Subject: Mecanum-wheel robot bases for our assembly halls

We run driverless machines in our own halls and pay for their repairs ourselves. We now need a battery-driven base on mecanum wheels, about 100 a year, to carry parts trays and, on some units, a collaborative arm. This is a premium product, but downtime costs us more than price. One fitter with hand tools must be able to change a wheel, a drive or the battery.

It must carry 250 kg, spread over the deck, with the load's centre 100 mm above it. The deck may be no higher than 770 mm. The arm's foot has four M8 screws and two 8 mm pins on a 170 mm circle. We need at least 1.3 m/s laden, and a 5% ramp. With the power off the base must hold on that ramp, yet we must be able to push a dead one away.

It drives lengthwise through doors 900 mm wide and 2,000 mm high, and turns on the spot in bays 1,300 mm square. Only the wheels may come within 50 mm of the floor. Our lifting frame, with four vertical slings, takes 150 kg. The halls are dry, 5 to 35 °C, with level concrete floors apart from joints and the ramp.

People walk all round it, so it must detect them on every side, to ISO 3691-4 with PL d. We want a camera at least 1.5 m up, on something that survives a 100 N push at the camera.

Our chargers are 48 V, and the base may draw about 2.5 kW. It should run two hours per charge. Our docks press two contacts on its front, 184 and 203 mm above the floor, up to 30 mm off centre. Nothing live may be exposed off the dock.

We understand that you cast, machine, print, form sheet, weld and paint, and have suppliers for mouldings, forgings, extrusions, gears, grinding and electronics.

# The design

**1. What a laden stop asks of each wheel**

The base's pieces add up to 134 kg, so it weighs 384 kg laden: 0.94 kN a wheel, or 1.9 kN if the floor leaves it on two. With the empty base's centre taken at 330 mm, the laden centre is at (250 × 792 + 134 × 330) / 384 = 631 mm. On a 434 mm wheelbase, two wheels lift at 9.81 × 217 / 631 = 3.4 m/s². The servo drives therefore hold every ramp to 2 m/s².

Speeding up at that rate on the 5% slope, with 4% rolling resistance, takes 384 × 2.49 + 151 = 1,110 N. That is 35 N m at each 254 mm wheel.

**2. Rollers that hand over without a gap**

Each wheel has twelve rubber barrels at 45°, 36 mm across and 108 mm long. Each covers about 36° of the rim against a pitch of 30°, so the next one touches before the last one leaves. Rollers held in their middle would need no outer tabs, but the bracket splits the tread just where it carries most. I hold them at their ends.

- Two PTFE-lined bushes, 20 mm long, turn on a fixed 12 mm axle. With 1.9 kN on one bush the pressure is 1,900 / (12 × 20) = 7.9 MPa, and no greasing is needed.
- The tabs are part of two 4 mm S355 side plates, bent at an inside radius of 8 mm because some bends lie along the rolling direction.
- A turned aluminium drum joins the plates. Two shoulder screws locate each plate, one in a round hole and one in a radial slot. Two round holes 140 mm apart would fight over their spacing.

**3. Two drives tail to tail in 296 mm**

Opposite drives share one line between mount faces 296 mm apart. Two bought geared motors reaching 200 mm inward would need 400 mm. The wheels would move out, and the scanners with them to see past, so the base would grow from 784 to 888 mm, leaving 6 mm a side in the door. I build the drive from a frameless motor, a planetary set, a brake and an encoder. It reaches 136 mm inward, so 24 mm remains between the two.

- Motor and reducer: 4.2 N m × 10 × 0.96 = 40 N m rated, against 35 needed. Peak is 80 N m, and the reducer bears 90.
- Shaft: its 19 mm neck sees 16 × 80,000 / (π × 19³) = 59 MPa.
- Bearings: two 6205, 34 mm apart, sit inside the wheel. The wheel's middle is 45.5 mm from the inner one, and a roller's end touches the floor 36 mm further out, so the outer takes up to 1.9 × 81.5 / 34 = 4.6 kN. The rollers push sideways as hard as the wheel drives; if two wheels do all the driving, that adds 555 × 127 / 34 = 2.1 kN. Together it is 6.7 kN, within a 6205's static rating of 7.8 kN.
- Hub: a 1 in 10 taper, drawn up with 16 kN by an M8 screw, carries 130 N m by friction, above the 80 N m peak. A puller frees it.
- Brake: 2 N m × 10 = 20 N m a wheel. The ramp needs 384 × 9.81 × 0.05 × 0.127 / 4 = 6.0 N m.

**4. Rigid wheels on a true chassis**

Sprung wheels would keep all four loaded, but they add pivots to maintain and take room beside the drives. The floors are level, so I mount the drives rigidly and make their seats true: all four mounts are faced and bored after welding, from one datum. Square tubes prop the side walls apart near each axle. The price is uneven wheel load at floor joints, which is too high near people, as the end of section 10 says.

**5. The load's way down from the deck**

Four posts stand over the chassis sides and carry two 50 × 20 × 2 mm rails under the deck. Evenly loaded, a rail's end overhangs its post by 170 mm: 1.75 N/mm × 170² / 2 = 25 N m, or 14 MPa. Short tubes tie the rails to the thin box around them, which steadies the deck's edges. Slotted lid holes let the rails alone set the deck's height. A 10 mm plate between the rails, faced after welding, takes the arm's foot.

**6. Seeing round every corner**

One 270° scanner in the middle of each end would leave the flanks blind. Four would cover them at twice the price. Two on opposite corners see all round. They hang upside down on outriggers, with their hoods 131 to 190 mm above the floor. Cradle and outrigger keep 130 mm from the axle, so a 127 mm radius wheel still pulls straight off.

The camera stands on a 30 × 30 × 2 mm aluminium tube. A 100 N push gives 100 × 1,137 mm = 114 N m at the upper mast bolt, about 80 MPa with the holes counted. A knee behind the wall passes it to a post.

**7. Energy, stops and cables**

- The 48 V, 30 Ah pack is 164 mm long because only 180 mm is free between the wheels. It slides out sideways behind a door.
- Copper strips 75 mm long meet the dock. The dock itself powers the charge relay, and a diode keeps the strips dead elsewhere.
- A safety controller orders a quick stop, then opens two contactors and drops the brakes. A button with its own buffer cells releases them on a dead base.
- Motor, brake and encoder cables have keyed plugs and rise through grommets into the box. Long runs lie in two ducts. No cable crosses a moving joint; the camera's runs up inside the mast.
- Servo drives and computer sit on two trays. Two 80 mm fans blow in at one end, and slots let the air out at the other.

**8. Making 100 a year**

- Chassis, box, brackets and covers: laser-cut and folded steel, mostly 1.5 to 3 mm, with no tool to pay off. Folds replace seams, and the main frames are welded.
- Lids: folded 5052. Deck plates: laser-cut 6061. Switch panels: brushed 304, which shows no chipped paint.
- Housings, end shields, noses and drums: turned 6061, with the seats that must run true cut in one chucking.
- Shafts, hubs and roller axles: C45, turned, with running seats ground.
- Tyres: 4,800 a year justify a mould. Drive covers: 400 a year, moulded in PC-ABS with 1° of draft.
- Light corners and camera holder: printed PA12.
- Bought: motors, reducer sets, brakes, encoders, bearings, battery, scanners, camera, switches and electronics.

**9. Assembly and service**

1. Weld the chassis, machine the mounts, and paint.
2. Build each drive on the bench, grease its reducer, push it in from outside and plug it in through the end opening. Fit the hubs.
3. Bolt each outer plate to its drum, hang the inner plate on loosely, fit the rollers, draw the inner plate down, and screw on the wheels. Close the chassis ends with their covers.
4. Bolt on the welded box, then the outriggers and scanners.
5. Fit rails, trays, ducts, cables and battery.
6. Close panels, lights and lids; add the mast.

For repair, six screws free a wheel. A drive then comes out with its hub on, once the end cover, its plugs and six flange screws are off.

**10. Check against the brief**

- Payload 250 kg: static sums hold for bearings and deck rails (14 MPa of S235's 235); the wheels' bent tabs have yet to be worked out; load test to be done.
- Deck height: met, 692 mm, 695 over screw heads (limit 770).
- Arm foot: met, four M8 and two 8 mm pin holes on 170 mm, with the deck cover off. Tipping with the arm stretched out isn't shown; it needs the arm's weight and reach.
- Speed: met by rating, 113 rpm gives 1.5 m/s (1.3 asked).
- Ramp: torque and holding met by calculation; grip at the ramp's foot to be tested.
- Floor joints: missed; the suspension's kind, its travel and its room beside the drives have to be worked out.
- Pushing a dead base: provided by the release button; to be tested.
- Door and bay: met, 784 mm wide (door 900), about 1,770 high with the camera cable (door 2,000), and 1,175 across as it turns (bay 1,300).
- Floor clearance: met, 62 mm under the drive flanges (least 50).
- Lifting: four eye bolts, rated 140 kg each, low on the box's long sides take the slings. Mass 150 kg: to be weighed with the suspension called for below; adding up the pieces suggests 134 kg without it.
- Detection and PL d: coverage provided; controller, encoders and speed monitor are rated PL d; the whole chain's assessment to ISO 3691-4 is to be done.
- Camera: met, 1,716 mm (least 1,500); push to be tested.
- Supply: met at rated load, 53 A at 48 V is about 2.5 kW; peaks of 3 s draw about 105 A, or 5 kW. Whether the limit covers peaks is still to be asked; if so, the servo drives' peak current must come down.
- Two hours: 1,440 Wh / (250 W driving + 236 W electronics) = 3 h without an arm, whose draw isn't known yet; to be tested.
- Dock: contact met, strips reach 37 mm either side (30 asked) and are dead off the dock. A scanner guard stands 115 mm ahead of them, so we need the docks' reach and width.
- 5 to 35 °C halls: to be tested.
- One-fitter repair: to be tried; the battery weighs 16 kg.
- Price: not costed.

The main weak spot is the missing suspension: at a floor joint a wheel can lose load, and the base then drifts. People walk beside it, so no base may be released until a suspension keeps all four wheels loaded, without tipping the base at 2 m/s² or letting a wheel touch an outrigger, and has been driven laden over a joint. The model still has the drives mounted rigidly, without this suspension. The scanners' guards are also its outermost points and will take the knocks. How hard a knock shifts a scanner must be worked out before release, and the guards stiffened to suit.

design.py (build123d, millimetres) builds the pieces and their assembly, and ends with product, the parts list, where each made piece names the folder of its shop programs. Its other words: bodies: what moves as one, the first standing still; joins: how the copies of a body hold; joints: a tree, each at 0 in the pose drawn; couples: gears, screws, belts and cables; rolls: how it runs on the floor; cables: drawn only; order: each copy with the way it comes from, and how far; show: about six seconds of the product at work; along: threaded on before the wire is fixed; carries: the load of its use; yearly: how many are made in a year; spec: the ratings, loads, sizes and flows of such a product; drives: what moves each axis; tools: tool points with their payload; fills: oil, gas, sand, potting or vacuum in a vessel, not drawn. Part 1 of 4:

FILE: design.py
import math

from build123d import *


# Wheels
WHEEL_D, WHEEL_W, WHEELBASE, TRACK = 254, 110, 434, 510
AXLE_Z = WHEEL_D / 2
ROLLERS, ROLLER_ANGLE, ROLLER_D, ROLLER_L = 12, 45, 36, 108
ROLLER_R = (WHEEL_D - ROLLER_D) / 2  # from the wheel's axis to a roller's
TUBE_D, TUBE_L, TYRE_SHORE = 18, 110, 95  # core of a roller, and the hardness of its tyre in Shore A
BUSH_BORE, BUSH_D, BUSH_L, WASHER_T = 12, 14, 20, 1
RUNNING, END_PLAY = 0.05, 0.2  # clearance off a shaft; a roller's play at each end
ROLLER_AXLE_L = TUBE_L + 2 * (WASHER_T + END_PLAY)
PLATE_T, TOOTH_ROOT, TOOTH_TIP, TAB_R, RELIEF_R = 4, 84, 115, 8, 3
TAB_BEND = 2 * PLATE_T  # inside radius, which S355 bears along the rolling direction too
FITTED_D, FITTED_L, FITTED_THREAD, FITTED_SEAT = 6, 10, 9.5, 7  # ISO 7379 shoulder screw 6 x 10, M5, and the depth of its reamed seat
FITTED_SLOT = 7  # length of the radial slot, 6 H9 wide, under the head of a plate's second shoulder screw
WHEEL_BOLT_PCD, HUB_PCD, HUB_SCREWS = 140, 84, 6
SPACER_L = WHEEL_W - 2 * PLATE_T
SPACER_D, SPACER_WAIST, SPACER_BORE, SPACER_RIM, SPACER_FILLET = 150, 124, 118, 14, 3
SPACER_FLOOR, SPACER_PILOT, SPACER_SPIGOT = 6, 50, 3.5
WHEELS = {"front near": (-1, -1, -13), "front far": (-1, 1, -9), "rear near": (1, -1, 2.5), "rear far": (1, 1, 0)}  # end, side, angle at rest

# Lower chassis
STEEL, PAN_T, SHEET = 3, 2, 1.5  # gauges of frame, belly and casing
CHASSIS_L, CHASSIS_W, CHASSIS_Z, CHASSIS_TOP, CHASSIS_BEVEL = 682, 280, 70, 248, 24
RISER_L, RISER_FLANGE = 520, 33
MOUNT_D, MOUNT_T, MOUNT_PIN, MOUNT_PIN_PCD = 140, 8, 5, 120  # two pins hold a mount on the side for welding
COVER_W, COVER_H, COVER_Z, COVER_EDGE = 256, 134, 170, 8
ACCESS_W, ACCESS_H = 220, 100  # opening behind an end cover
BLOCK_W, BLOCK_H, BLOCK_T, BLOCK_Z = 100, 72, 10, 186
CONTACT_L, CONTACT_W, CONTACT_T, CONTACT_SUNK, CONTACT_ZS = 75, 13, 3, 1.5, (203, 184)
CONTACT_SCREWS, CONTACT_STUD, BLOCK_SCREWS = 50, 20, (88, 56)
NAME_W, NAME_H, NAME_Z = 115, 32, 127
BATTERY_L, BATTERY_W, BATTERY_H, BATTERY_R, BATTERY_Z = 164, 240, 212, 6, 88  # slides out between the far wheels
BATTERY_SOCKET, HANDLE, HANDLE_Z = (30, 165), (120, 20, 33), 95  # on the face behind the door; the handle's length, height and reach
RUNNER_LEG, RUNNER_PLAY = 25, 1
DOOR_W, DOOR_LAP, DOOR_PITCH = 176, 15, 70
PAD_L, PAD_SQUEEZED = 100, 4  # 6 mm foam between door and handle, squeezed by a third
CROSS_X, CROSS_Z = 180, 215  # tubes that prop the drive mounts against each other
LEAD_NOTCH = (24, 63)  # width and reach of the notch that lets a finished drive's sockets through the mount
SCANNER_ENTRY = (235, 298)  # where the scanner leads enter the riser

# Wheel drive, along its axis, outward from the face of its mount
RATIO, MOTOR_TORQUE, WHEEL_RPM = 10, 4.2, 113
RAMP = 2  # m/s2, the most that the drives speed up or slow down; laden, the base would lift two wheels at 3.4
MOUNT_Y = CHASSIS_W / 2 + MOUNT_T
DRIVE_D, FLANGE_D, FLANGE_T, FLANGE_PCD, HOUSING_L = 100, 130, 12, 116, 70
STATOR_D, STATOR_BORE, STACK_L, STACK_Z, WINDING, AIR_GAP, ROTOR_BORE = 85, 63, 40, -7.5, 5.5, 0.6, 51
ROTOR_BEARING, OUTPUT_BEARING = (15, 32, 9, 20.4), (25, 52, 15, 33.6)  # 6002 and 6205: bore, outside, width, inner ring
SPIGOT_D, SPIGOT_L, LIP_D = 78, 3, 26
SHIELD_T, SHIELD_SPIGOT, SHIELD_PCD = 10, 4, 92.5
WAVE, WAVE_T, WAVE_HIGH = (26.4, 31.6), 0.4, 1.6  # preloads the rotor's bearings with 50 N; 3 high when free
SHIELD_Z = -HOUSING_L - SHIELD_T
MOTOR_LEAD_Z, MOTOR_SEAT, MOTOR_FLAT, MOTOR_THREAD = -57.5, 48.5, 24, 5  # the socket's thread ends inside the wall
BRAKE_D, BRAKE_L, BRAKE_PCD, BRAKE_KEY_Z = 76, 37, 66, SHIELD_Z - 12
ENCODER_PLATE_T, ENCODER_PCD, ENCODER_L = 4, 46, 10
ENCODER_Z = SHIELD_Z - BRAKE_L - ENCODER_PLATE_T
ENCODER_HUB, ENCODER_SCREW_Z = 18, ENCODER_Z - 5
TAIL_D, TAIL_Z, SUN_D, SUN_DEPTH = 10, ENCODER_Z - 8, 8, 15
SUN_PIN, SUN_PIN_L, SUN_PIN_Z = 3, 14, 4.5  # shut in by the bearing
ROTOR_COLLAR, ROTOR_NECK, ROTOR_HOLE, ROTOR_PCD = 54, 19, 10, 35
CUP_D, CUP_RIM, CUP_L, CUP_WALL, CUP_FLANGE, CUP_DRAFT = 84, 99.5, 56, 2.5, 3, 1
SPINE_W, SPINE_R = 21, 52  # channel along the cover, open at its rim, in which the brake's lead lies as the cover goes on
BRAKE_LEAD_Z, ENCODER_LEAD_Z, CUP_LEAD_HOLE = SHIELD_Z - 24, ENCODER_Z - 3, 10.2  # for two M8 panel sockets
THRUST_D, THRUST_T, THRUST_SUNK, CARRIER_PLAY = 44, 1.5, 1, 0.5
RING_L, RING_PCD = 30, 89
GREASE = 0.025  # litres of lithium EP grease, NLGI 2, packed into a reducer's teeth and spline before the nose goes on
NOSE_Z = FLANGE_T + RING_L
NOSE_FLANGE, NOSE_ROOT, NOSE_TIP, NOSE_END = 10, 72, 62, 112
BEARING_ZS, SHAFT_COLLAR, SHAFT_NECK, NECK_R = (54, 88), 31, 19, 2
SPLINE_MODULE, SPLINE_TEETH, SPLINE_ANGLE, SPLINE_ZS = 1, 22, 20, (34, 42)  # slides in the carrier; 50 MPa on half of its flanks at 80 N m
TAPER, TAPER_ZS = 10, (113, 141.5)  # 1 in 10; drawn up with 16 kN it carries 130 N m by friction, and the key only clocks the hub
SEAL_D, SEAL_W, CLIP_GROOVE, CLIP_T = 40, 7, 55, 2  # DIN 3760 25 x 40 x 7; DIN 472 52 x 2
KEY, KEY_L, KEY_Z, KEY_FLOOR, KEY_ROOF = 6, 22, 128, 8.3, 14.6  # DIN 6885; floor and roof from the axis
BRAKE_KEY, BRAKE_KEY_L, BRAKE_KEY_SUNK = 3, 10, 1.8  # DIN 6885
HUB_FACE = TRACK / 2 + SPACER_L / 2 - SPACER_FLOOR - MOUNT_Y
HUB_BACK, HUB_END, HUB_FLOOR = TAPER_ZS[0] + 1, HUB_FACE + SPACER_FLOOR - 1, TAPER_ZS[1] + 1.5
HUB_D, HUB_T, HUB_BOSS, HUB_RECESS, HUB_WASHER = 100, 8, 42, 32, (30, 6)
HUB_WINDOW, HUB_WINDOW_PCD = 20, 71

# Box, lid and deck
BOX_L, BOX_W, BOX_Z = 716, 566, 328
BOX_TOP, FLOOR_Z = 660, BOX_Z + SHEET
POST, POST_X, POST_Y = 30, 180, 125
RAIL_L, RAIL_W, RAIL_H, RAIL_WALL, RAIL_Y, RAIL_ACCESS = 700, 50, 20, 2, 135, 14
BOX_BOLT_XS, BOX_BOLT_Y = (-215, -145, 145, 215), 122
GROMMET_D, GROMMET_BORE, GROMMET_YS = 30, 24, (90, 45)  # over the motors' plugs and over those of brakes and encoders
FLOOR_GROMMETS = [(end * WHEELBASE / 2, side * y) for y in GROMMET_YS for end in (-1, 1) for side in (-1, 1)] + [(-WHEELBASE / 2, 0)]
LID_PLAY, LID_Z, LID_TOP, LID_SEAM, SEAM = 1, 640, 688, 104, 1
LID_L, LID_W = BOX_L + 2 * (SHEET + LID_PLAY), BOX_W + 2 * (SHEET + LID_PLAY)  # play for bends and paint; a bevelled washer fills it under each screw
LID_SCREW_XS, LID_SCREW_Z = (-315, -155, 155, 315), 648
LID_WASHER = (4.3, 14, 10)  # bore, foot and top; the skirt springs over its bevel
LID_FLOAT = 1.5  # the skirts' holes are slots, so that the rails alone set the lids' height
DECK_L, DECK_W, DECK_T = 686, 536, 4
DECK_XS, DECK_YS, DECK_COVER_X = (130, 230, 330), (-250, -150, -50, 50, 150, 250), 70
DECK_PIN_X, DECK_PIN_YS = 114, (-255, 0, 255)
DECK_HOLE, DECK_WINDOW, DECK_WINDOW_Y = 30, (60, 35), -235
ARM_PCD, ARM_PIN, ARM_T, ARM_BORE, ARM_SEAT = 170, 8, 10, 100, (192, 1)  # four M8 and two pin holes under the cover take the foot of a 10 kg collaborative arm
BEARER_X = 100  # tubes from the rails to the walls, under the seams of the deck
PANEL_W, PANEL_H, UPPER_Z, LOWER_Z = 536, 108, 551, 414
PANEL_PITCH, WINDOW_W, WINDOW_H = (104, 96), 504, 82
FAN, FAN_T, FAN_PITCH, FAN_BORE, FAN_X, GUARD, GUARD_T = 80, 25, 71.5, 76, 208, 86, 14
BUTTON_HOLE, BUTTON_KEY = 22.3, (3.2, 24.1)  # IEC 60947-5-1 panel hole; width of its key recess, and the size over hole and recess
PLUG_X, PLUG_HOLE, PLUG_D = -215, 32, 38
SOCKET_X, SOCKET_HOLE, SOCKET_SCREWS = 135, 24, ((-9.5, 12), (9.5, -12))  # D-size socket
PORTS_W, PORTS_H, PORTS_SCREWS = 76, 17, 62
ANTENNA_X, ISOLATOR_X, CHARGER_X, SERVICE_X, RESET_X, RELEASE_X = -220, -150, -70, 70, 130, 190
VENT, VENT_PITCH, VENTS = (6, 70), 14, 30  # air outlets in the far end
BAND_Z, BAND_H, BAND_T, STRIP_L, STRIP_W, LEDS = 621, 18, 12, 490, 14, 30
CHANNEL_FLOOR, CHANNEL_SEAT, CHANNEL_SCREWS, CORNER_SCREW = 2, 5, 400, 20
STRIP_LEAD, STRIP_HOLE, STRIP_BOOT = 230, 14, 10  # the hole passes the strip's plug, and its moulded boot lines it
EYE_X, EYE_Z, EYE_OUT, EYE_BRACKET = 157, 352, 27, (46, 42, 22)
DOUBLER_W, DOUBLER_LEG = 72, 42  # inside the box, behind each eye

# Scanners, outward along their diagonal from the scanner's axis
SCANNER_X, SCANNER_Y = 408, 331
SCANNER_W, SCANNER_BACK, SCANNER_FRONT, SCANNER_ZS = 102, -50, 56, (131, 190, 234, 283)
SCANNER_SCREWS, SCANNER_PLUGS = ((-32, 207), (10, 207), (-20, 221), (10, 221)), ((16, 274), (-16, 256))
CAP_W, CAP_Z, CAP_KNEE, CAP_SLOPE, CAP_TAIL, CAP_NOSE = 116, 297, -62, 60, -200, 4
CAP_SCREWS = ((-115, 0), (-175, -32), (-175, 32))
GUSSET_L, GUSSET_END, CRADLE_PLAY = 120, 46, 0.3
OUTRIGGER_W, OUTRIGGER_FACE, OUTRIGGER_Z = 100, -66, 188
OUTRIGGER_TONGUE, CRADLE_NOTCH = 72, (84, -53, 200)  # with the stem's width, they keep 130 from the axle, so that the wheel slides past
OUTRIGGER_CHEEK = ((-74, 207), (-102, 262), (-102, 309), (-150, 309))
GUARD_Z, CRADLE_STEM, CRADLE_FRONT, CRADLE_SCREWS = 117, 40, 22, ((-25, 200), (25, 200), (-25, 224), (25, 224))

# Mast
MAST, MAST_WALL, MAST_X, MAST_Z, MAST_TOP = 30, 2, -260, 474, 1705
MAST_Y = -BOX_W / 2 - BAND_T - 2 - MAST / 2
PLUG_T, MAST_LEAD_Y, MAST_LEAD_HOLE, MAST_RUN_Y = 1.5, 4, 14, 9  # end plug, where the camera cable goes in, and where it passes the bolts
SLEEVE_D, SLEEVE_BORE, SLEEVE_HOLE, SLEEVE_L = 10, 6.5, 10.2, MAST - MAST_WALL  # keeps a bolt from crushing the mast
KNEE_T, KNEE_H, KNEE_WINDOW = 4, 148, (96, 88)  # ties the wall behind the mast to a post
MAST_PLATE, MAST_PLATE_Z, MAST_PLATE_SCREWS = (140, 138), 539, 122
CLEAT_L, CLEAT_FOOT, CLEAT_X, CLEAT_PITCH = 126, 28, 32, 80
MAST_CAP, MAST_CAP_T, MAST_SPIGOT, MAST_SCREW_Z, HOLDER_SCREWS = 42, 8, 35, 1678, ((-9, 9), (9, -9))
CAMERA_L, CAMERA_H, CAMERA_T, CAMERA_BACK, CAMERA_Z = 124, 29, 26, -60, 1716
CAMERA_SCREWS, HOLDER_T, HOLDER_BACK = 95, 6, 11

# Electronics
TRAY_L, TRAY_W, TRAY_T, TRAY_LIP, TRAY_Y, TRAY_SCREWS, TRAY_Z = 600, 108, 2, 14, 220, (584, 60), BOX_Z + 10
SERVO_XS, SERVO_SCREWS = (-216, -72, 72, 216), 122
SERVO_PLUGS = {plug: (x, y) for y, row in ((-25, ("motor", "encoder", "power", "enable")), (25, ("bus in", "brake", "release", "bus out")))
               for x, plug in zip((-39, -13, 13, 39), row)}
COMPUTER_X, COMPUTER_SCREWS, ROUTER_X, ROUTER_SCREWS, IMU_X, IMU_SCREWS = -100, 162, 235, 76, -250, 40
BOARD_X, BOARD_L, BOARD_W, BOARD_T, BOARD_SCREWS, BOARD_Z = 90, 110, 80, 1.6, (100, 70), TRAY_Z + 10
BOARD_PLUGS = {"supply": (-44, 8), "command": (-28, -30), "fan 1": (12, -30), "fan 2": (30, -30), **{f"strip {k + 1}": (20 * k - 30, 30) for k in range(4)}}
DIN_X, DIN_L, DIN_W, DIN_H, DIN_SCREWS, DIN_SHOULDER = 290, 320, 35, 7.5, 190, 48  # EN 60715 top-hat rail
DIN_UNITS = {  # end of the box, place along the rail, width, height, terminals a side
    "Main fuse": [(-1, -121.5, 27, 70, 1)], "Branch fuses": [(-1, -72, 72, 66, 6)], "Contactor": [(-1, -13.5, 45, 80, 3), (-1, 31.5, 45, 80, 3)],
    "Charge relay": [(-1, 72, 36, 66, 3)], "Braking chopper": [(-1, 112.5, 45, 80, 1)],
    "Converter 12 V": [(1, -124.5, 53, 90, 3)], "Converter 24 V": [(1, -63.5, 53, 90, 3)], "Release buffer": [(1, -6.5, 45, 90, 4)],
    "Safety controller": [(1, 61, 90, 100, 10)], "Speed monitor": [(1, 128.5, 45, 100, 5)],
    "End bracket": [(end, y, 8, 35, 0) for end, y in ((-1, -139), (-1, 139), (1, -155), (1, -94), (1, -33), (1, 155))]}
DUCT_L, DUCT, DUCT_WALL, DUCT_Y, DUCT_SCREWS = 300, 80, 1.6, 55, 260  # slotted wiring ducts on the floor of the box
DUCT_SLOT, DUCT_PITCH, DUCT_SILL = 12, 20, 10

CLEAR = {3: 3.4, 4: 4.5, 5: 5.5, 6: 6.6, 8: 9}  # ISO 273 medium
CLINCH = {4: (5.4, 7.9, 2), 5: (6.4, 8.7, 2), 6: (8.7, 11, 4)}  # hole, body, height
WELD_NUT = (10.5, 14, 6.5)  # DIN 929 M8: hole, across flats, height
RIVET_NUT = (7, 8, 9.8)  # M5 with a small countersunk head, as set: hole, head, depth
STANDOFF = {3: 4.2, 4: 7.1}
PITCH = {3: 0.5, 4: 0.7, 5: 0.8, 6: 1, 8: 1.25}
UP = (Align.CENTER, Align.CENTER, Align.MIN)
DOWN = (Align.CENTER, Align.CENTER, Align.MAX)


# ---------------------------------------------------------------- patterns and sections

def ring(pcd, count, start=0):
    return [(pcd / 2 * math.cos(a), pcd / 2 * math.sin(a)) for a in (math.radians(start + 360 * k / count) for k in range(count))]


def corners(w, h, x=0, y=0):
    return [(x + i * w / 2, y + j * h / 2) for i in (-1, 1) for j in (-1, 1)]


def pair(span, x=0, y=0):
    return [(x - span / 2, y), (x + span / 2, y)]


def side_plane(side, out):
    """Upright on the near (-1) or far (1) side, seen from outside."""
    return Plane((0, side * out, 0), (-side, 0, 0), (0, side, 0))


def end_plane(end, out):
    """Upright on the front (-1) or rear (1) end, seen from outside."""
    return Plane((end * out, 0, 0), (0, end, 0), (end, 0, 0))


def discs(plane, *groups):
    """Circles on a plane; each group is a diameter and its centres."""
    with BuildSketch(plane) as sketch:
        for d, centres in groups:
            with Locations(*centres):
                Circle(d / 2)
    return sketch.sketch


def outline(points, plane=Plane.XZ):
    with BuildSketch(plane) as sketch:
        with BuildLine():
            Polyline(*points, close=True)
        make_face()
    return sketch.sketch


def bent(plane, points, t):
    """Section of sheet that lies to the left of the points, bent to an inside radius of its thickness."""
    points = [Vector(p) for p in points]
    ways = [(b - a).normalized() for a, b in zip(points, points[1:])]
    lefts = [Vector(-w.Y, w.X) for w in (ways[0], *ways, ways[-1])]
    others = [p + (a + b) * (t / (1 + a.dot(b))) for p, a, b in zip(points, lefts, lefts[1:])]
    with BuildSketch(plane) as section:
        with BuildLine():
            Polyline(*points, *others[::-1], close=True)
        make_face()
        for p, q, a, b in zip(points[1:], others[1:], ways, ways[1:]):
            outer, inner = (p, q) if a.cross(b).Z > 0 else (q, p)
            fillet(section.vertices().sort_by_distance(outer)[0], 2 * t)
            fillet(section.vertices().sort_by_distance(inner)[0], t)
    return section.sketch


def tapped(plane, d, centres, depth):
    """Blind tapped holes below a plane: the thread, and the tap drill three pitches deeper."""
    core = (d - PITCH[d]) / 2
    floor = depth + 3 * PITCH[d]
    with BuildPart() as hole:
        revolve(outline([(0, 0), (d / 2, 0), (d / 2, -depth), (core, -depth), (core, -floor), (0, -floor - core * math.tan(math.radians(20)))]), Axis.Z)
    return Compound([plane.location * Pos(c) * hole.part for c in centres])


def turned(profile):
    """A half section of (diameter, z) or (diameter, z, chamfer) corners."""
    points = [Vector(p[0] / 2, p[1]) for p in profile]
    out = []
    for k, (p, corner) in enumerate(zip(points, profile)):
        out += [p + (points[(k + i) % len(points)] - p).normalized() * corner[2] for i in (-1, 1)] if len(corner) > 2 else [p]
    return [(p.X, p.Y) for p in out]


WHEEL_BOLT_START = 180 / ROLLERS
WHEEL_BOLTS = ring(WHEEL_BOLT_PCD, ROLLERS, WHEEL_BOLT_START)
FITTED_BOLTS = WHEEL_BOLTS[::ROLLERS // 2]  # two shoulder screws locate each plate on the spacer: the first in a reamed hole; the second, in a slot, only clocks it
PLAIN_BOLTS = [p for p in WHEEL_BOLTS if p not in FITTED_BOLTS]
MOUNT_PINS = ring(MOUNT_PIN_PCD, 3, 30)[:2]
HUB_HOLES, HUB_WINDOWS = ring(HUB_PCD, HUB_SCREWS), ring(HUB_WINDOW_PCD, HUB_SCREWS, 180 / HUB_SCREWS)
FLANGE_HOLES, RING_HOLES = ring(FLANGE_PCD, 6), ring(RING_PCD, 6, 30)
SHIELD_HOLES, CUP_HOLES, BRAKE_HOLES, ENCODER_HOLES = ring(SHIELD_PCD, 4, 45), pair(SHIELD_PCD), ring(BRAKE_PCD, 3, 30), pair(ENCODER_PCD)
COVER_HOLES = corners(COVER_W - 2 * COVER_EDGE, COVER_H - 2 * COVER_EDGE)
BLOCK_HOLES = corners(*BLOCK_SCREWS)
CONTACT_HOLES = [p for z in CONTACT_ZS for p in pair(CONTACT_SCREWS, 0, z - BLOCK_Z)]
BOX_BOLTS = [(x, s * BOX_BOLT_Y) for s in (-1, 1) for x in BOX_BOLT_XS]
PANEL_HOLES = [((i - 2.5) * PANEL_PITCH[0], j * PANEL_PITCH[1] / 2) for i in range(6) for j in (-1, 1)]
FAN_HOLES = [p for x, _ in pair(2 * FAN_X) for p in corners(FAN_PITCH, FAN_PITCH, x)]
SOCKET_HOLES, REAR_SOCKET_HOLES = ([(x + u, v) for x in xs for u, v in SOCKET_SCREWS] for xs in ((SOCKET_X, -SOCKET_X), (CHARGER_X, SERVICE_X)))
DECK_HOLES = [(x, y) for x in DECK_XS for y in DECK_YS]
DECK_COVER_HOLES = [(s * DECK_COVER_X, y) for s in (-1, 1) for y in DECK_YS if abs(y) > ARM_PCD / 2]
LONG_LID_HOLES = [(-x, y) for x, y in DECK_HOLES] + DECK_COVER_HOLES
FRAME_HOLES = [(x, y) for x, y in LONG_LID_HOLES + DECK_HOLES if abs(abs(y) - RAIL_Y) < RAIL_W / 2]  # these screws go on into rivet nuts in the deck rails
LONG_LID_NUTS, SHORT_LID_NUTS = ([p for p in holes if p not in FRAME_HOLES] for holes in (LONG_LID_HOLES, DECK_HOLES))
ARM_HOLES, ARM_PINS = ring(ARM_PCD, 4, 45), ring(ARM_PCD, 2, 90)
MAST_PLATE_HOLES, CLEAT_HOLES = corners(MAST_PLATE_SCREWS, MAST_PLATE_SCREWS), corners(2 * CLEAT_X, CLEAT_PITCH)
LID_HOLES = [(x, LID_SCREW_Z) for x in LID_SCREW_XS]
CHANNEL_HOLES = pair(CHANNEL_SCREWS, 0, BAND_Z)
CORNER_HOLES = pair(STRIP_L + 2 * CORNER_SCREW, 0, BAND_Z)
TRAY_HOLES = corners(*TRAY_SCREWS) + [(0, s * TRAY_SCREWS[1] / 2) for s in (-1, 1)]
FLOOR_STANDOFFS = [(x, s * TRAY_Y + y) for s in (1, -1) for x, y in TRAY_HOLES]
SERVO_HOLES = [p for x in SERVO_XS for p in pair(SERVO_SCREWS, x)]
CONTROL_HOLES = pair(COMPUTER_SCREWS, COMPUTER_X) + pair(ROUTER_SCREWS, ROUTER_X) + pair(IMU_SCREWS, IMU_X)
BOARD_HOLES = corners(*BOARD_SCREWS)
DIN_HOLES = corners(2 * DIN_X, DIN_SCREWS)
DUCT_HOLES = corners(DUCT_SCREWS, 2 * DUCT_Y)
OPENING, DOOR_Z = (BATTERY_L + 2 * RUNNER_PLAY, BATTERY_H + 2 * RUNNER_PLAY), BATTERY_Z + BATTERY_H / 2
DOOR_HOLES = [(i * DOOR_PITCH, j * (OPENING[1] / 2 + COVER_EDGE)) for i in (-1, 0, 1) for j in (-1, 1)]
OUTRIGGERS = [Rot(0, 0, a) * Pos(SCANNER_X, -SCANNER_Y) * Rot(0, 0, -45) for a in (0, 180)]
OUTRIGGER_HOLES = [tuple((o * Pos(p)).position)[:2] for o in OUTRIGGERS for p in CAP_SCREWS]


def moved(points, x=0, y=0):
    return [(u + x, v + y) for u, v in points]


# ---------------------------------------------------------------- wheel

def make_wheel_plate(hand, outer):
    """Toothed side plate; each tooth carries a tab that is bent square to its roller. The outer face is z = 0."""
    lean = math.radians(ROLLER_ANGLE)
    reach = ROLLER_AXLE_L / 2 + PLATE_T
    apex = (reach - WHEEL_W / 2 * math.cos(lean)) / math.sin(lean)
    setback = (TAB_BEND + PLATE_T) * math.tan(lean / 2)
    fold = apex - setback
    eye = (WHEEL_W / 2 - reach * math.cos(lean)) / math.sin(lean) - setback
    slope = Vector(0, math.cos(lean), -math.sin(lean))
    tab_plane = Plane(Vector(0, apex, 0) + slope * setback, (1, 0, 0), (0, math.sin(lean), math.cos(lean)))
    with BuildPart() as tab:
        with BuildSketch(Plane.XZ.offset(-fold)):
            with Locations((TOOTH_ROOT, 0)):
                Rectangle(TOOTH_TIP - TOOTH_ROOT, PLATE_T, align=(Align.MIN, Align.MAX))
        revolve(axis=Axis((0, fold, -TAB_BEND - PLATE_T), (-1, 0, 0)), revolution_arc=ROLLER_ANGLE)
        centre, root, tip = Vector(ROLLER_R, eye), Vector(TOOTH_ROOT, 0), Vector(TOOTH_TIP, 0)
        touch = [centre + (p - centre).normalized().rotate(Axis.Z, s * math.degrees(math.acos(TAB_R / (p - centre).length))) * TAB_R for p, s in ((tip, 1), (root, -1))]
        with BuildSketch(tab_plane):
            with BuildLine():
                Polyline(touch[1], root, tip, touch[0])
                ThreePointArc(touch[0], centre + Vector(0, TAB_R), touch[1])
            make_face()
            with Locations(centre):
                Circle(FITTED_D / 2, mode=Mode.SUBTRACT)
        extrude(amount=PLATE_T, dir=-tab_plane.z_dir)
    with BuildPart() as plate:
        with BuildSketch():
            with BuildLine():
                for k in range(ROLLERS):
                    at = lambda x, y, step=0: Vector(x, y).rotate(Axis.Z, (k + step) * 360 / ROLLERS)
                    Polyline(at(TOOTH_ROOT - 2 * RELIEF_R, fold, -1), at(TOOTH_TIP, fold), at(TOOTH_ROOT, fold))
                    ThreePointArc(at(TOOTH_ROOT, fold), at(TOOTH_ROOT - RELIEF_R, fold - RELIEF_R), at(TOOTH_ROOT - 2 * RELIEF_R, fold))  # bend relief
            make_face()
        extrude(amount=PLATE_T, dir=(0, 0, -1))
        with PolarLocations(0, ROLLERS):
            add(tab.part)
        if hand < 0:
            mirror(about=Plane.XZ, mode=Mode.REPLACE)
        middle = (CLEAR[5], HUB_HOLES) if outer else (SPACER_WAIST, [(0, 0)])
        extrude(discs(Plane.XY, (CLEAR[5], PLAIN_BOLTS), (FITTED_D, FITTED_BOLTS[:1]), middle), -PLATE_T, mode=Mode.SUBTRACT)
        with BuildSketch():
            with Locations(FITTED_BOLTS[1]):
                SlotOverall(FITTED_SLOT, FITTED_D, rotation=WHEEL_BOLT_START)
        extrude(amount=-PLATE_T, mode=Mode.SUBTRACT)
    return plate.part


def make_outer_plate_right():
    return make_wheel_plate(1, True)


def make_outer_plate_left():
    return make_wheel_plate(-1, True)


def make_inner_plate_right():
    return make_wheel_plate(1, False)


def make_inner_plate_left():
    return make_wheel_plate(-1, False)


SPACER_END, SPACER_PLAY = SPACER_L / 2, 0.5  # the play of the spigot, which only guides the inner plate on
SPACER_PROFILE = [(SPACER_PILOT, SPACER_END), (SPACER_D, SPACER_END, 0.5), (SPACER_D, -SPACER_END, 0.5), (SPACER_WAIST - SPACER_PLAY, -SPACER_END),
                  (SPACER_WAIST - SPACER_PLAY, -SPACER_END - SPACER_SPIGOT, 0.5), (SPACER_BORE, -SPACER_END - SPACER_SPIGOT, 0.5), (SPACER_BORE, SPACER_END - SPACER_FLOOR, 2),
                  (SPACER_PILOT, SPACER_END - SPACER_FLOOR, 1)]


def waist(d, z0, z1, radius):
    """Half section of a groove down to a diameter, with round corners."""
    with BuildSketch(Plane.XZ) as section:
        with Locations((d / 2, z0)):
            RectangleRounded(d, z1 - z0, radius, align=(Align.MIN, Align.MIN))
    return section.sketch


def make_wheel_spacer():
    """Drum with a rim for each plate; its floor is piloted on the hub and carries the wheel."""
    with BuildPart() as spacer:
        revolve(outline(turned(SPACER_PROFILE)), Axis.Z)
        revolve(waist(SPACER_WAIST, SPACER_RIM - SPACER_END, SPACER_END - SPACER_RIM, SPACER_FILLET), Axis.Z, mode=Mode.SUBTRACT)
        extrude(discs(Plane.XY, (5, WHEEL_BOLTS), (CLEAR[5], HUB_HOLES)), SPACER_END, both=True, mode=Mode.SUBTRACT)
        for end in (Plane.XY, -Plane.XY):
            extrude(discs(end.offset(SPACER_END), (FITTED_D, FITTED_BOLTS)), -FITTED_SEAT, mode=Mode.SUBTRACT)
    return spacer.part


def roller_contour(s):
    """Radius and place on the barrel that keeps the wheel's outline round, for the point s along its axis."""
    across = s * math.sin(math.radians(ROLLER_ANGLE))
    out = math.hypot(ROLLER_R, across)
    lean = across / out * math.sin(math.radians(ROLLER_ANGLE))
    return (WHEEL_D / 2 - out) * math.sqrt(1 - lean**2), s + (WHEEL_D / 2 - out) * lean


def make_roller_tyre():
    r, z = roller_contour(ROLLER_L / 2)
    crown = (z**2 + (ROLLER_D / 2 - r) ** 2) / (ROLLER_D - 2 * r)
    end = ROLLER_D / 2 - crown + math.sqrt(crown**2 - ROLLER_L**2 / 4)
    with BuildPart() as tyre:
        with BuildSketch(Plane.XZ) as section:
            with BuildLine():
                Polyline((end, ROLLER_L / 2), (TUBE_D / 2, ROLLER_L / 2), (TUBE_D / 2, -ROLLER_L / 2), (end, -ROLLER_L / 2))
                ThreePointArc((end, -ROLLER_L / 2), (ROLLER_D / 2, 0), (end, ROLLER_L / 2))
            make_face()
            fillet(section.vertices().group_by(Axis.X)[-1], 1)
        revolve(axis=Axis.Z)
    return tyre.part


TUBE_PROFILE = [(BUSH_D, -TUBE_L / 2, 0.5), (TUBE_D, -TUBE_L / 2), (TUBE_D, TUBE_L / 2), (BUSH_D, TUBE_L / 2, 0.5)]
ROLLER_THREAD = 17


def make_roller_tube():
    with BuildPart() as tube:
        revolve(outline(turned(TUBE_PROFILE)), Axis.Z)
    return tube.part


def make_roller_axle():
    with BuildPart() as axle:
        Cylinder((BUSH_BORE - RUNNING) / 2, ROLLER_AXLE_L)
        chamfer(axle.edges().filter_by(GeomType.CIRCLE), 0.5)
        for end in (Plane.XY, -Plane.XY):
            add(tapped(end.offset(ROLLER_AXLE_L / 2), 5, [(0, 0)], ROLLER_THREAD), mode=Mode.SUBTRACT)
            extrude(discs(end.offset(ROLLER_AXLE_L / 2), (FITTED_D, [(0, 0)])), -FITTED_SEAT, mode=Mode.SUBTRACT)
    return axle.part


def taper(z):
    """Diameter of the hub's seat."""
    return OUTPUT_BEARING[0] - (z - TAPER_ZS[0]) / TAPER


HUB_PROFILE = [(taper(HUB_BACK), HUB_BACK, 0.5), (HUB_BOSS, HUB_BACK, 1), (HUB_BOSS, HUB_FACE - HUB_T, 3), (HUB_D, HUB_FACE - HUB_T, 0.5), (HUB_D, HUB_FACE, 1),
               (SPACER_PILOT - RUNNING, HUB_FACE), (SPACER_PILOT - RUNNING, HUB_END, 1), (HUB_RECESS, HUB_END, 0.5), (HUB_RECESS, HUB_FLOOR), (taper(HUB_FLOOR), HUB_FLOOR)]


def make_hub():
    """A puller on its six threads draws it off the taper."""
    with BuildPart() as hub:
        revolve(outline(turned(HUB_PROFILE)), Axis.Z)
        Box(KEY_ROOF, KEY, HUB_END, align=(Align.MIN, Align.CENTER, Align.MIN), mode=Mode.SUBTRACT)
        extrude(discs(Plane.XY.offset(HUB_FACE), (5, HUB_HOLES), (HUB_WINDOW, HUB_WINDOWS)), -HUB_T, mode=Mode.SUBTRACT)
    return hub.part


def make_hub_washer():
    with BuildPart() as washer:
        Cylinder(HUB_WASHER[0] / 2, HUB_WASHER[1], align=UP)
        Hole(CLEAR[8] / 2)
    return washer.part


# ---------------------------------------------------------------- wheel drive

THRUST_Z = FLANGE_T + SPIGOT_L - THRUST_SUNK
HOUSING_PROFILE = [(STATOR_D + RUNNING, -HOUSING_L, 0.5), (DRIVE_D - RUNNING, -HOUSING_L, 0.5), (DRIVE_D - RUNNING, 0), (FLANGE_D, 0, 0.5), (FLANGE_D, FLANGE_T, 0.5),
                   (SPIGOT_D - RUNNING, FLANGE_T), (SPIGOT_D - RUNNING, FLANGE_T + SPIGOT_L, 0.5), (THRUST_D + 0.2, FLANGE_T + SPIGOT_L), (THRUST_D + 0.2, THRUST_Z), (LIP_D, THRUST_Z), (LIP_D, ROTOR_BEARING[2]),
                   (ROTOR_BEARING[1], ROTOR_BEARING[2]), (ROTOR_BEARING[1], 0, 0.5), (STATOR_D - 3, 0), (STATOR_D - 3, STACK_Z), (STATOR_D + RUNNING, STACK_Z)]
HOUSING_THREADS = (11.5, 11.5)  # depths at the ring and at the end shield
MOTOR_PORT = Plane((0, MOTOR_SEAT, MOTOR_LEAD_Z), (1, 0, 0), (0, 1, 0))


def make_motor_housing():
    with BuildPart() as housing:
        revolve(outline(turned(HOUSING_PROFILE)), Axis.Z)
        extrude(discs(Plane.XY, (CLEAR[6], FLANGE_HOLES)), FLANGE_T, mode=Mode.SUBTRACT)
        add(tapped(Plane.XY.offset(FLANGE_T), 5, RING_HOLES, HOUSING_THREADS[0]), mode=Mode.SUBTRACT)
        add(tapped((-Plane.XY).offset(HOUSING_L), 4, SHIELD_HOLES, HOUSING_THREADS[1]), mode=Mode.SUBTRACT)
        extrude(discs(MOTOR_PORT, (MOTOR_FLAT, [(0, 0)])), 5, mode=Mode.SUBTRACT)
        extrude(discs(MOTOR_PORT, (16, [(0, 0)])), -10, mode=Mode.SUBTRACT)  # M16 x 1.5 for the socket
    return housing.part


REAR_JOURNAL = -HOUSING_L + SHIELD_SPIGOT
WAVE_Z = REAR_JOURNAL - ROTOR_BEARING[2] - WAVE_HIGH
SHIELD_PROFILE = [(LIP_D, SHIELD_Z), (DRIVE_D - RUNNING, SHIELD_Z, 0.5), (DRIVE_D - RUNNING, -HOUSING_L), (STATOR_D, -HOUSING_L), (STATOR_D, REAR_JOURNAL, 0.5),
                  (ROTOR_BEARING[1], REAR_JOURNAL, 0.5), (ROTOR_BEARING[1], WAVE_Z), (LIP_D, WAVE_Z)]


def make_end_shield():
    with BuildPart() as shield:
        revolve(outline(turned(SHIELD_PROFILE)), Axis.Z)
        extrude(discs(Plane.XY.offset(SHIELD_Z), (CLEAR[4], SHIELD_HOLES), (4, BRAKE_HOLES + CUP_HOLES)), SHIELD_T + SHIELD_SPIGOT, mode=Mode.SUBTRACT)
    return shield.part


MAGNET_ZS = (STACK_Z - STACK_L - 2, STACK_Z + 2)
ROTOR_PROFILE = [(0, TAIL_Z), (TAIL_D, TAIL_Z, 0.5), (TAIL_D, REAR_JOURNAL - ROTOR_BEARING[2] - 1), (ROTOR_BEARING[0], REAR_JOURNAL - ROTOR_BEARING[2] - 1, 0.5),
                 (ROTOR_BEARING[0], REAR_JOURNAL), (ROTOR_NECK, REAR_JOURNAL), (ROTOR_NECK, MAGNET_ZS[0]), (ROTOR_BORE - RUNNING, MAGNET_ZS[0], 0.5),
                 (ROTOR_BORE - RUNNING, MAGNET_ZS[1]), (ROTOR_COLLAR, MAGNET_ZS[1]), (ROTOR_COLLAR, MAGNET_ZS[1] + 3), (ROTOR_NECK, MAGNET_ZS[1] + 3), (ROTOR_NECK, 0),
                 (ROTOR_BEARING[0], 0), (ROTOR_BEARING[0], FLANGE_T, 0.5), (0, FLANGE_T)]
ROTOR_HOLES, SUN_BORE_L = ring(ROTOR_PCD, 8), SUN_DEPTH + 3


def make_rotor_shaft():
    with BuildPart() as shaft:
        revolve(outline(turned(ROTOR_PROFILE)), Axis.Z)
        extrude(discs(Plane.XY.offset(FLANGE_T), (SUN_D, [(0, 0)])), -SUN_BORE_L, mode=Mode.SUBTRACT)
        extrude(discs(Plane.YZ, (SUN_PIN, [(0, SUN_PIN_Z)])), SUN_PIN_L, both=True, mode=Mode.SUBTRACT)
        extrude(discs(Plane.XY.offset(MAGNET_ZS[0]), (ROTOR_HOLE, ROTOR_HOLES)), -MAGNET_ZS[0], mode=Mode.SUBTRACT)
        with BuildSketch(Plane((0, BRAKE_KEY_SUNK - TAIL_D / 2, BRAKE_KEY_Z), (0, 0, 1), (0, -1, 0))):
            SlotOverall(BRAKE_KEY_L, BRAKE_KEY)
        extrude(amount=BRAKE_KEY, mode=Mode.SUBTRACT)
    return shaft.part


NOSE_LIP = BEARING_ZS[1] + OUTPUT_BEARING[2]
GROOVE_ZS = (BEARING_ZS[0] - CLIP_T - 0.15, BEARING_ZS[0])
NOSE_PROFILE = [(OUTPUT_BEARING[1], NOSE_Z - SPIGOT_L, 1), (SPIGOT_D - RUNNING, NOSE_Z - SPIGOT_L, 0.5), (SPIGOT_D - RUNNING, NOSE_Z), (DRIVE_D - RUNNING, NOSE_Z),
                (DRIVE_D - RUNNING, NOSE_Z + NOSE_FLANGE, 0.5), (NOSE_ROOT, NOSE_Z + NOSE_FLANGE, 2), (NOSE_TIP, NOSE_END, 1), (SEAL_D, NOSE_END, 0.5), (SEAL_D, NOSE_LIP),
                (OUTPUT_BEARING[1], NOSE_LIP)]


def make_bearing_nose():
    with BuildPart() as nose:
        revolve(outline(turned(NOSE_PROFILE)), Axis.Z)
        with Locations((0, 0, GROOVE_ZS[0])):
            Cylinder(CLIP_GROOVE / 2, GROOVE_ZS[1] - GROOVE_ZS[0], align=UP, mode=Mode.SUBTRACT)
        extrude(discs(Plane.XY.offset(NOSE_Z), (CLEAR[5], RING_HOLES)), NOSE_FLANGE, mode=Mode.SUBTRACT)
    return nose.part


SPLINE_D, SPLINE_ROOT = SPLINE_MODULE * (SPLINE_TEETH + 2), SPLINE_MODULE * (SPLINE_TEETH - 2.5)
SHAFT_PROFILE = [(0, SPLINE_ZS[0]), (SPLINE_D, SPLINE_ZS[0], 1), (SPLINE_D, BEARING_ZS[0]), (OUTPUT_BEARING[0], BEARING_ZS[0]), (OUTPUT_BEARING[0], BEARING_ZS[0] + OUTPUT_BEARING[2]),
                 (SHAFT_COLLAR, BEARING_ZS[0] + OUTPUT_BEARING[2]), (SHAFT_COLLAR, BEARING_ZS[1]), (OUTPUT_BEARING[0], BEARING_ZS[1]), (OUTPUT_BEARING[0], TAPER_ZS[0]),
                 (taper(TAPER_ZS[1]), TAPER_ZS[1], 0.5), (0, TAPER_ZS[1])]
SHAFT_THREAD = 18


def spline(z, play=0):
    """Section of the involute spline; with play, of the bore that takes it."""
    angle = math.radians(SPLINE_ANGLE)
    base = SPLINE_MODULE * SPLINE_TEETH / 2 * math.cos(angle)
    involute = lambda a: math.tan(a) - a
    half = lambda r: math.pi / 2 / SPLINE_TEETH + involute(angle) - involute(math.acos(min(1, base / r))) + play / r
    root, tip = SPLINE_ROOT / 2 + 6 * play, SPLINE_D / 2 + 6 * play
    with BuildSketch(Plane.XY.offset(z)) as section:
        with BuildLine():
            for k in range(SPLINE_TEETH):
                at = lambda r, side, step=0: Vector(r, 0).rotate(Axis.Z, (k + step) * 360 / SPLINE_TEETH + side * math.degrees(half(r)))
                for side in (-1, 1):
                    Line(at(root, side), at(base, side))
                    ThreePointArc(at(base, side), at((base + tip) / 2, side), at(tip, side))
                ThreePointArc(at(tip, -1), at(tip, 0), at(tip, 1))
                ThreePointArc(at(root, 1), at(root, 0, 0.5), at(root, -1, 1))
        make_face()
    return section.sketch


def make_output_shaft():
    with BuildPart() as shaft:
        revolve(outline(turned(SHAFT_PROFILE)), Axis.Z)
        revolve(waist(SHAFT_NECK, SPLINE_ZS[1], BEARING_ZS[0], NECK_R), Axis.Z, mode=Mode.SUBTRACT)  # the hob runs out here
        with BuildSketch(Plane.XY.offset(SPLINE_ZS[0])):
            Circle(SHAFT_COLLAR / 2)
            add(spline(0), mode=Mode.SUBTRACT)
        extrude(amount=SPLINE_ZS[1] - SPLINE_ZS[0] + NECK_R, mode=Mode.SUBTRACT)
        add(tapped(Plane.XY.offset(TAPER_ZS[1]), 8, [(0, 0)], SHAFT_THREAD), mode=Mode.SUBTRACT)
        with BuildSketch(Plane((KEY_FLOOR, 0, KEY_Z), (0, 0, 1), (1, 0, 0))):
            SlotOverall(KEY_L, KEY)
        extrude(amount=KEY, mode=Mode.SUBTRACT)
    return shaft.part


def make_encoder_plate():
    with BuildPart() as plate:
        Cylinder(BRAKE_D / 2, ENCODER_PLATE_T, align=UP)
        extrude(discs(Plane.XY, (TAIL_D + 6, [(0, 0)]), (CLEAR[4], BRAKE_HOLES), (3, ENCODER_HOLES)), ENCODER_PLATE_T, mode=Mode.SUBTRACT)
    return plate.part


CUP_ROOF = Plane((0, SPINE_R, 0), (1, 0, 0), Vector(0, 1, 0).rotate(Axis.X, -CUP_DRAFT))
CUP_LEADS = [(0, SHIELD_Z - z) for z in (BRAKE_LEAD_Z, ENCODER_LEAD_Z)]


def make_cup(inset):
    """The cover's outside, or with an inset of its wall the room within."""
    with BuildPart() as cup:
        with BuildSketch() as plan:
            Circle(CUP_D / 2 - inset)
            Rectangle(SPINE_W - 2 * inset, SPINE_R - inset, align=(Align.CENTER, Align.MIN))
            fillet(plan.vertices().group_by(Axis.Y)[-1], 1.8 * CUP_WALL - inset)
            fillet(plan.vertices().filter_by(lambda v: 0 < v.Y < CUP_D / 2 - inset), CUP_WALL / 2 + inset)
        extrude(amount=CUP_L - inset, dir=(0, 0, -1), taper=CUP_DRAFT)
        fillet(cup.edges().group_by(Axis.Z)[0], 1.3 * CUP_WALL - inset)
    return cup.part


def make_drive_cover(drilled=True):
    with BuildPart() as cover:
        add(make_cup(0))
        Cylinder(CUP_RIM / 2, CUP_FLANGE, align=DOWN)
        add(make_cup(CUP_WALL), mode=Mode.SUBTRACT)
        extrude(discs(Plane.XY, (CLEAR[4], CUP_HOLES)), -CUP_FLANGE, mode=Mode.SUBTRACT)
        with BuildSketch():
            with PolarLocations(SHIELD_PCD / 2 + 4, len(SHIELD_HOLES), 45):
                SlotCenterToCenter(8, 8)  # round the heads of the shield's screws
        extrude(amount=-CUP_FLANGE, mode=Mode.SUBTRACT)
        if drilled:
            extrude(discs(CUP_ROOF, (CUP_LEAD_HOLE, CUP_LEADS)), 2 * CUP_WALL, both=True, mode=Mode.SUBTRACT)
    return cover.part


# ---------------------------------------------------------------- lower chassis

BELLY = [(-CHASSIS_L / 2, CHASSIS_Z + CHASSIS_BEVEL), (CHASSIS_BEVEL - CHASSIS_L / 2, CHASSIS_Z), (CHASSIS_L / 2 - CHASSIS_BEVEL, CHASSIS_Z), (CHASSIS_L / 2, CHASSIS_Z + CHASSIS_BEVEL)]
INNER_W = CHASSIS_W - 2 * STEEL


def lead_notch(plane, centres):
    with BuildSketch(plane) as notch:
        with Locations(*centres):
            RectangleRounded(*LEAD_NOTCH, 4, align=(Align.CENTER, Align.MIN))
    return notch.sketch

def make_chassis_side():
    """The near side."""
    face, fold = side_plane(-1, CHASSIS_W / 2), BOX_Z - 2 * STEEL
    axles = pair(WHEELBASE, 0, AXLE_Z)
    round_axles = lambda points: [p for axle in axles for p in moved(points, *axle)]
    with BuildPart() as side:
        with BuildSketch(face) as wall:
            Polygon(*BELLY, (CHASSIS_L / 2, CHASSIS_TOP), (RISER_L / 2, CHASSIS_TOP), (RISER_L / 2, fold), (-RISER_L / 2, fold), (-RISER_L / 2, CHASSIS_TOP), (-CHASSIS_L / 2, CHASSIS_TOP), align=None)
            fillet(wall.vertices().filter_by(lambda v: v.Y < AXLE_Z), 2 * PAN_T)
        extrude(amount=-STEEL)
        extrude(bent(Plane.YZ, [(RISER_FLANGE - CHASSIS_W / 2, BOX_Z), (-CHASSIS_W / 2, BOX_Z), (-CHASSIS_W / 2, fold - STEEL)], STEEL), RISER_L / 2 - 2 * STEEL, both=True)
        extrude(discs(face, (DRIVE_D + 3, axles), (7, round_axles(FLANGE_HOLES)), (MOUNT_PIN, round_axles(MOUNT_PINS)), (20, [SCANNER_ENTRY])), -STEEL, mode=Mode.SUBTRACT)
        extrude(lead_notch(face, axles), -STEEL, mode=Mode.SUBTRACT)
        extrude(discs(Plane.XY.offset(BOX_Z), (WELD_NUT[0], BOX_BOLTS[:4])), -STEEL, mode=Mode.SUBTRACT)
    return side.part


def make_chassis_door_side():
    """The far side: the near one turned end for end, with the battery's opening"""
    face = side_plane(-1, CHASSIS_W / 2)
    with BuildPart() as side:
        add(make_chassis_side())
        with BuildSketch(face):
            with Locations((0, DOOR_Z)):
                RectangleRounded(*OPENING, BATTERY_R)
                with Locations(*DOOR_HOLES):
                    Circle(CLINCH[4][0] / 2)
        extrude(amount=-STEEL, mode=Mode.SUBTRACT)
    return side.part


def make_belly_pan():
    top = CHASSIS_TOP - PAN_T
    with BuildPart() as pan:
        extrude(bent(Plane.XZ, [(-CHASSIS_L / 2, top), *BELLY, (CHASSIS_L / 2, top)], PAN_T), INNER_W / 2, both=True)
        with BuildSketch(Plane.YZ):
            with Locations((0, COVER_Z)):
                RectangleRounded(ACCESS_W, ACCESS_H, 8)
                with Locations(*COVER_HOLES):
                    Circle(CLINCH[4][0] / 2)
        extrude(amount=CHASSIS_L / 2, both=True, mode=Mode.SUBTRACT)
    return pan.part


def make_chassis_nose():
    with BuildPart() as nose:
        extrude(bent(Plane.XZ, [(CHASSIS_L / 2, CHASSIS_TOP), (RISER_L / 2, CHASSIS_TOP), (RISER_L / 2, BOX_Z)], PAN_T), INNER_W / 2, both=True)
    return nose.part


def make_drive_mount(stock=0):
    """With stock on its face and in its bore, it is the blank that is welded on."""
    with BuildPart() as mount:
        with BuildSketch(Plane.XY.offset(stock)):
            Circle(MOUNT_D / 2)
            with Locations((0, CHASSIS_Z - AXLE_Z)):
                Rectangle(MOUNT_D, MOUNT_D, align=(Align.CENTER, Align.MAX), mode=Mode.SUBTRACT)
            Circle(DRIVE_D / 2 - stock, mode=Mode.SUBTRACT)
        extrude(amount=-MOUNT_T - stock)
        if not stock:
            chamfer(mount.faces().sort_by(Axis.Z)[-1].inner_wires()[0].edges(), 0.5)
            extrude(discs(Plane.XY, (6, FLANGE_HOLES), (MOUNT_PIN, MOUNT_PINS)), -MOUNT_T, mode=Mode.SUBTRACT)
        extrude(lead_notch(Plane.XY, [(0, 0)]), MOUNT_T, both=True, mode=Mode.SUBTRACT)
    return mount.part


def make_rear_cover():
    with BuildPart() as cover:
        with BuildSketch():
            RectangleRounded(COVER_W, COVER_H, 4)
        extrude(amount=SHEET)
        extrude(discs(Plane.XY, (CLEAR[4], COVER_HOLES)), SHEET, mode=Mode.SUBTRACT)
    return cover.part


def make_front_cover():
    with BuildPart() as cover:
        add(make_rear_cover())
        extrude(discs(Plane.XY, (CLEAR[4], moved(BLOCK_HOLES, 0, BLOCK_Z - COVER_Z))), SHEET, mode=Mode.SUBTRACT)
        with BuildSketch():
            with Locations((0, sum(CONTACT_ZS) / 2 - COVER_Z)):
                RectangleRounded(CONTACT_L - 3, 38, 5)  # keeps the steel clear of the live screws
        extrude(amount=SHEET, mode=Mode.SUBTRACT)
    return cover.part


def make_name_plate():
    with BuildPart() as plate:
        with BuildSketch():
            RectangleRounded(NAME_W, NAME_H, 13)
        extrude(amount=SHEET)
    return plate.part


POCKET_R, POCKET_PLAY = 2.5, 0.5


def make_charge_block():
    with BuildPart() as block:
        with BuildSketch():
            RectangleRounded(BLOCK_W, BLOCK_H, 4)
        extrude(amount=BLOCK_T)
        with BuildSketch(Plane.XY.offset(BLOCK_T)):
            with Locations(*[(0, z - BLOCK_Z) for z in CONTACT_ZS]):
                RectangleRounded(CONTACT_L + POCKET_PLAY, CONTACT_W + POCKET_PLAY, POCKET_R)
        extrude(amount=-CONTACT_SUNK, mode=Mode.SUBTRACT)
        extrude(discs(Plane.XY, (CLEAR[4], CONTACT_HOLES), (4, BLOCK_HOLES)), BLOCK_T, mode=Mode.SUBTRACT)
    return block.part


def make_contact_strip():
    with BuildPart() as strip:
        with BuildSketch():
            RectangleRounded(CONTACT_L, CONTACT_W, POCKET_R)
        extrude(amount=CONTACT_T)
        extrude(discs(Plane.XY, (4, pair(CONTACT_SCREWS))), CONTACT_T, mode=Mode.SUBTRACT)
    return strip.part


def make_battery_runner():
    """Angle from side to side of the chassis, at each long edge of the battery"""
    with BuildPart() as runner:
        extrude(bent(Plane.XZ, [(-SHEET, RUNNER_LEG), (-SHEET, -SHEET), (RUNNER_LEG, -SHEET)], SHEET), INNER_W / 2, both=True)
    return runner.part


def make_battery_door():
    with BuildPart() as door:
        with BuildSketch():
            RectangleRounded(DOOR_W, OPENING[1] + 2 * DOOR_LAP, 4)
        extrude(amount=SHEET)
        extrude(discs(Plane.XY, (CLEAR[4], DOOR_HOLES)), SHEET, mode=Mode.SUBTRACT)
    return door.part


# ---------------------------------------------------------------- box, lid and deck

BAND_WALL_HOLES = ((CLINCH[4][0], CHANNEL_HOLES + CORNER_HOLES), (STRIP_HOLE + 1, [(STRIP_LEAD, BAND_Z)]))
KNEE_HOLES = moved(MAST_PLATE_HOLES + CLEAT_HOLES, MAST_X, MAST_PLATE_Z)


def make_box_tub():
    with BuildPart() as tub:
        extrude(bent(Plane.YZ, [(-BOX_W / 2, BOX_TOP), (-BOX_W / 2, BOX_Z), (BOX_W / 2, BOX_Z), (BOX_W / 2, BOX_TOP)], SHEET), BOX_L / 2, both=True)
        extrude(discs(Plane.XY.offset(BOX_Z), (CLEAR[8], BOX_BOLTS), (GROMMET_D, FLOOR_GROMMETS), (CLEAR[6], OUTRIGGER_HOLES), (STANDOFF[4], FLOOR_STANDOFFS),
                      (CLINCH[4][0], DUCT_HOLES + DIN_HOLES)), SHEET, mode=Mode.SUBTRACT)
        for side in (-1, 1):
            with BuildSketch(side_plane(side, BOX_W / 2)):
                with Locations(*pair(2 * BEARER_X, 0, BOX_TOP)):
                    RectangleRounded(RAIL_W + 6, 2 * (LID_TOP - 3 * SHEET - BOX_TOP), 3)  # tabs that the bearers are welded to
            extrude(amount=-SHEET)
            extrude(discs(side_plane(side, BOX_W / 2), *BAND_WALL_HOLES, (CLINCH[4][0], LID_HOLES)), -SHEET, mode=Mode.SUBTRACT)
        extrude(discs(side_plane(-1, BOX_W / 2), (CLEAR[5], KNEE_HOLES)), -SHEET, mode=Mode.SUBTRACT)
    return tub.part


def make_end_wall(windows):
    """The outer face is z = 0; y is the height above the floor."""
    with BuildPart() as wall:
        with BuildSketch() as face:
            with Locations((0, FLOOR_Z)):
                Rectangle(BOX_W - 2 * SHEET, BOX_TOP - FLOOR_Z, align=(Align.CENTER, Align.MIN))
            fillet(face.vertices().group_by(Axis.Y)[0], SHEET)
            with Locations(*[(0, z) for z in windows]):
                RectangleRounded(WINDOW_W, WINDOW_H, 3, mode=Mode.SUBTRACT)
            if LOWER_Z not in windows:
                with Locations((0, LOWER_Z)), GridLocations(VENT_PITCH, 0, VENTS, 1):
                    SlotOverall(VENT[1], VENT[0], rotation=90, mode=Mode.SUBTRACT)
        extrude(amount=-SHEET)
        extrude(discs(Plane.XY, *BAND_WALL_HOLES, (CLINCH[4][0], [p for z in windows for p in moved(PANEL_HOLES, 0, z)])), -SHEET, mode=Mode.SUBTRACT)
    return wall.part


def make_front_wall():
    return make_end_wall((UPPER_Z, LOWER_Z))


def make_rear_wall():
    return make_end_wall((UPPER_Z,))


POST_L, POST_VENT = LID_TOP - SHEET - RAIL_H - FLOOR_Z, 30
RAIL_NUTS, RAIL_HOLES = [(x, y - RAIL_Y) for x, y in FRAME_HOLES if y > 0], [(x, BOX_BOLT_Y - RAIL_Y) for x in BOX_BOLT_XS]
BEARER_L = BOX_W / 2 - SHEET - RAIL_Y - RAIL_W / 2
ARM_PLATE = (2 * (LID_SEAM - SEAM), 2 * RAIL_Y - RAIL_W)
ARM_CORNERS = corners(ARM_PCD, ARM_PCD)  # hold the plate in the fixtures for welding and milling


def square_tube(size, wall, radius):
    with BuildSketch() as section:
        RectangleRounded(size, size, radius)
        RectangleRounded(size - 2 * wall, size - 2 * wall, radius - wall, mode=Mode.SUBTRACT)
    return section.sketch


def make_frame_tube(length):
    with BuildPart() as tube:
        extrude(square_tube(POST, SHEET, 2 * SHEET), length)
        extrude(discs(Plane.YZ, (5, [(0, POST_VENT)])), POST, mode=Mode.SUBTRACT)  # vent for welding
    return tube.part


def make_post():
    return make_frame_tube(POST_L)


def make_cross_member():
    return make_frame_tube(INNER_W)


def make_flat_tube(length):
    with BuildPart() as tube:
        with BuildSketch(Plane.YZ):
            RectangleRounded(RAIL_W, RAIL_H, 2 * RAIL_WALL)
            RectangleRounded(RAIL_W - 2 * RAIL_WALL, RAIL_H - 2 * RAIL_WALL, RAIL_WALL, mode=Mode.SUBTRACT)
        extrude(amount=length / 2, both=True)
    return tube.part


def make_deck_rail():
    with BuildPart() as rail:
        add(make_flat_tube(RAIL_L))
        with Locations(*[(x, y, RAIL_H / 2) for x, y in RAIL_NUTS]):
            CounterSinkHole(RIVET_NUT[0] / 2, RIVET_NUT[1] / 2, 2 * RAIL_WALL, 90)
        extrude(discs(Plane.XY, (RAIL_ACCESS, RAIL_HOLES)), RAIL_H, both=True, mode=Mode.SUBTRACT)  # for the box bolts and their key
    return rail.part


def make_deck_bearer():
    return make_flat_tube(BEARER_L)


def make_arm_plate(machined=True):
    """Welded between the rails, level with the lid's top, which is z = 0; the arm's seat is machined afterwards"""
    with BuildPart() as plate:
        with BuildSketch():
            RectangleRounded(*ARM_PLATE, 4)
        extrude(amount=-ARM_T)
        extrude(discs(Plane.XY, (ARM_BORE, [(0, 0)]), (ARM_T, ARM_CORNERS)), -ARM_T, mode=Mode.SUBTRACT)
        if machined:
            Cylinder(ARM_SEAT[0] / 2, ARM_SEAT[1], align=DOWN, mode=Mode.SUBTRACT)
            extrude(discs(Plane.XY, (8, ARM_HOLES), (ARM_PIN, ARM_PINS)), -ARM_T, mode=Mode.SUBTRACT)
    return plate.part


def make_mast_knee():
    wall, web, low = SHEET - BOX_W / 2, POST / 2 - POST_X + KNEE_T, MAST_PLATE_Z - KNEE_H / 2
    with BuildPart() as knee:
        extrude(bent(Plane.XY.offset(low), [(2 * SHEET - BOX_L / 2, wall), (web, wall), (web, -POST_Y)], KNEE_T), KNEE_H, dir=(0, 0, 1))
        with BuildSketch(Plane.YZ.offset(web)):
            with Locations(((wall - POST_Y) / 2, MAST_PLATE_Z)):
                RectangleRounded(*KNEE_WINDOW, 25)
        extrude(amount=-KNEE_T, mode=Mode.SUBTRACT)
        extrude(discs(side_plane(-1, -wall), (CLINCH[5][0], KNEE_HOLES)), -KNEE_T, mode=Mode.SUBTRACT)
    return knee.part


def make_floor_gusset():
    """Lies on the floor of the box, over an outrigger."""
    x, y = BOX_L / 2 - 2, 2 * SHEET - BOX_W / 2
    over = lambda points: [p for p in points if p[0] > x - GUSSET_L and p[1] < y + GUSSET_L]
    with BuildPart() as gusset:
        extrude(outline([(x, y), (x, y + GUSSET_L), (x - GUSSET_END, y + GUSSET_L), (x - GUSSET_L, y + GUSSET_END), (x - GUSSET_L, y)], Plane.XY), STEEL, dir=(0, 0, 1))
        fillet(gusset.edges().filter_by(Axis.Z), 5)
        extrude(discs(Plane.XY, (CLEAR[6], over(OUTRIGGER_HOLES)), (9, over(FLOOR_STANDOFFS))), STEEL, mode=Mode.SUBTRACT)
    return gusset.part


def make_eye_doubler():
    with BuildPart() as doubler:
        extrude(bent(Plane.YZ, [(0, DOUBLER_LEG), (0, 0), (DOUBLER_LEG, 0)], STEEL), DOUBLER_W / 2, both=True)
    return doubler.part
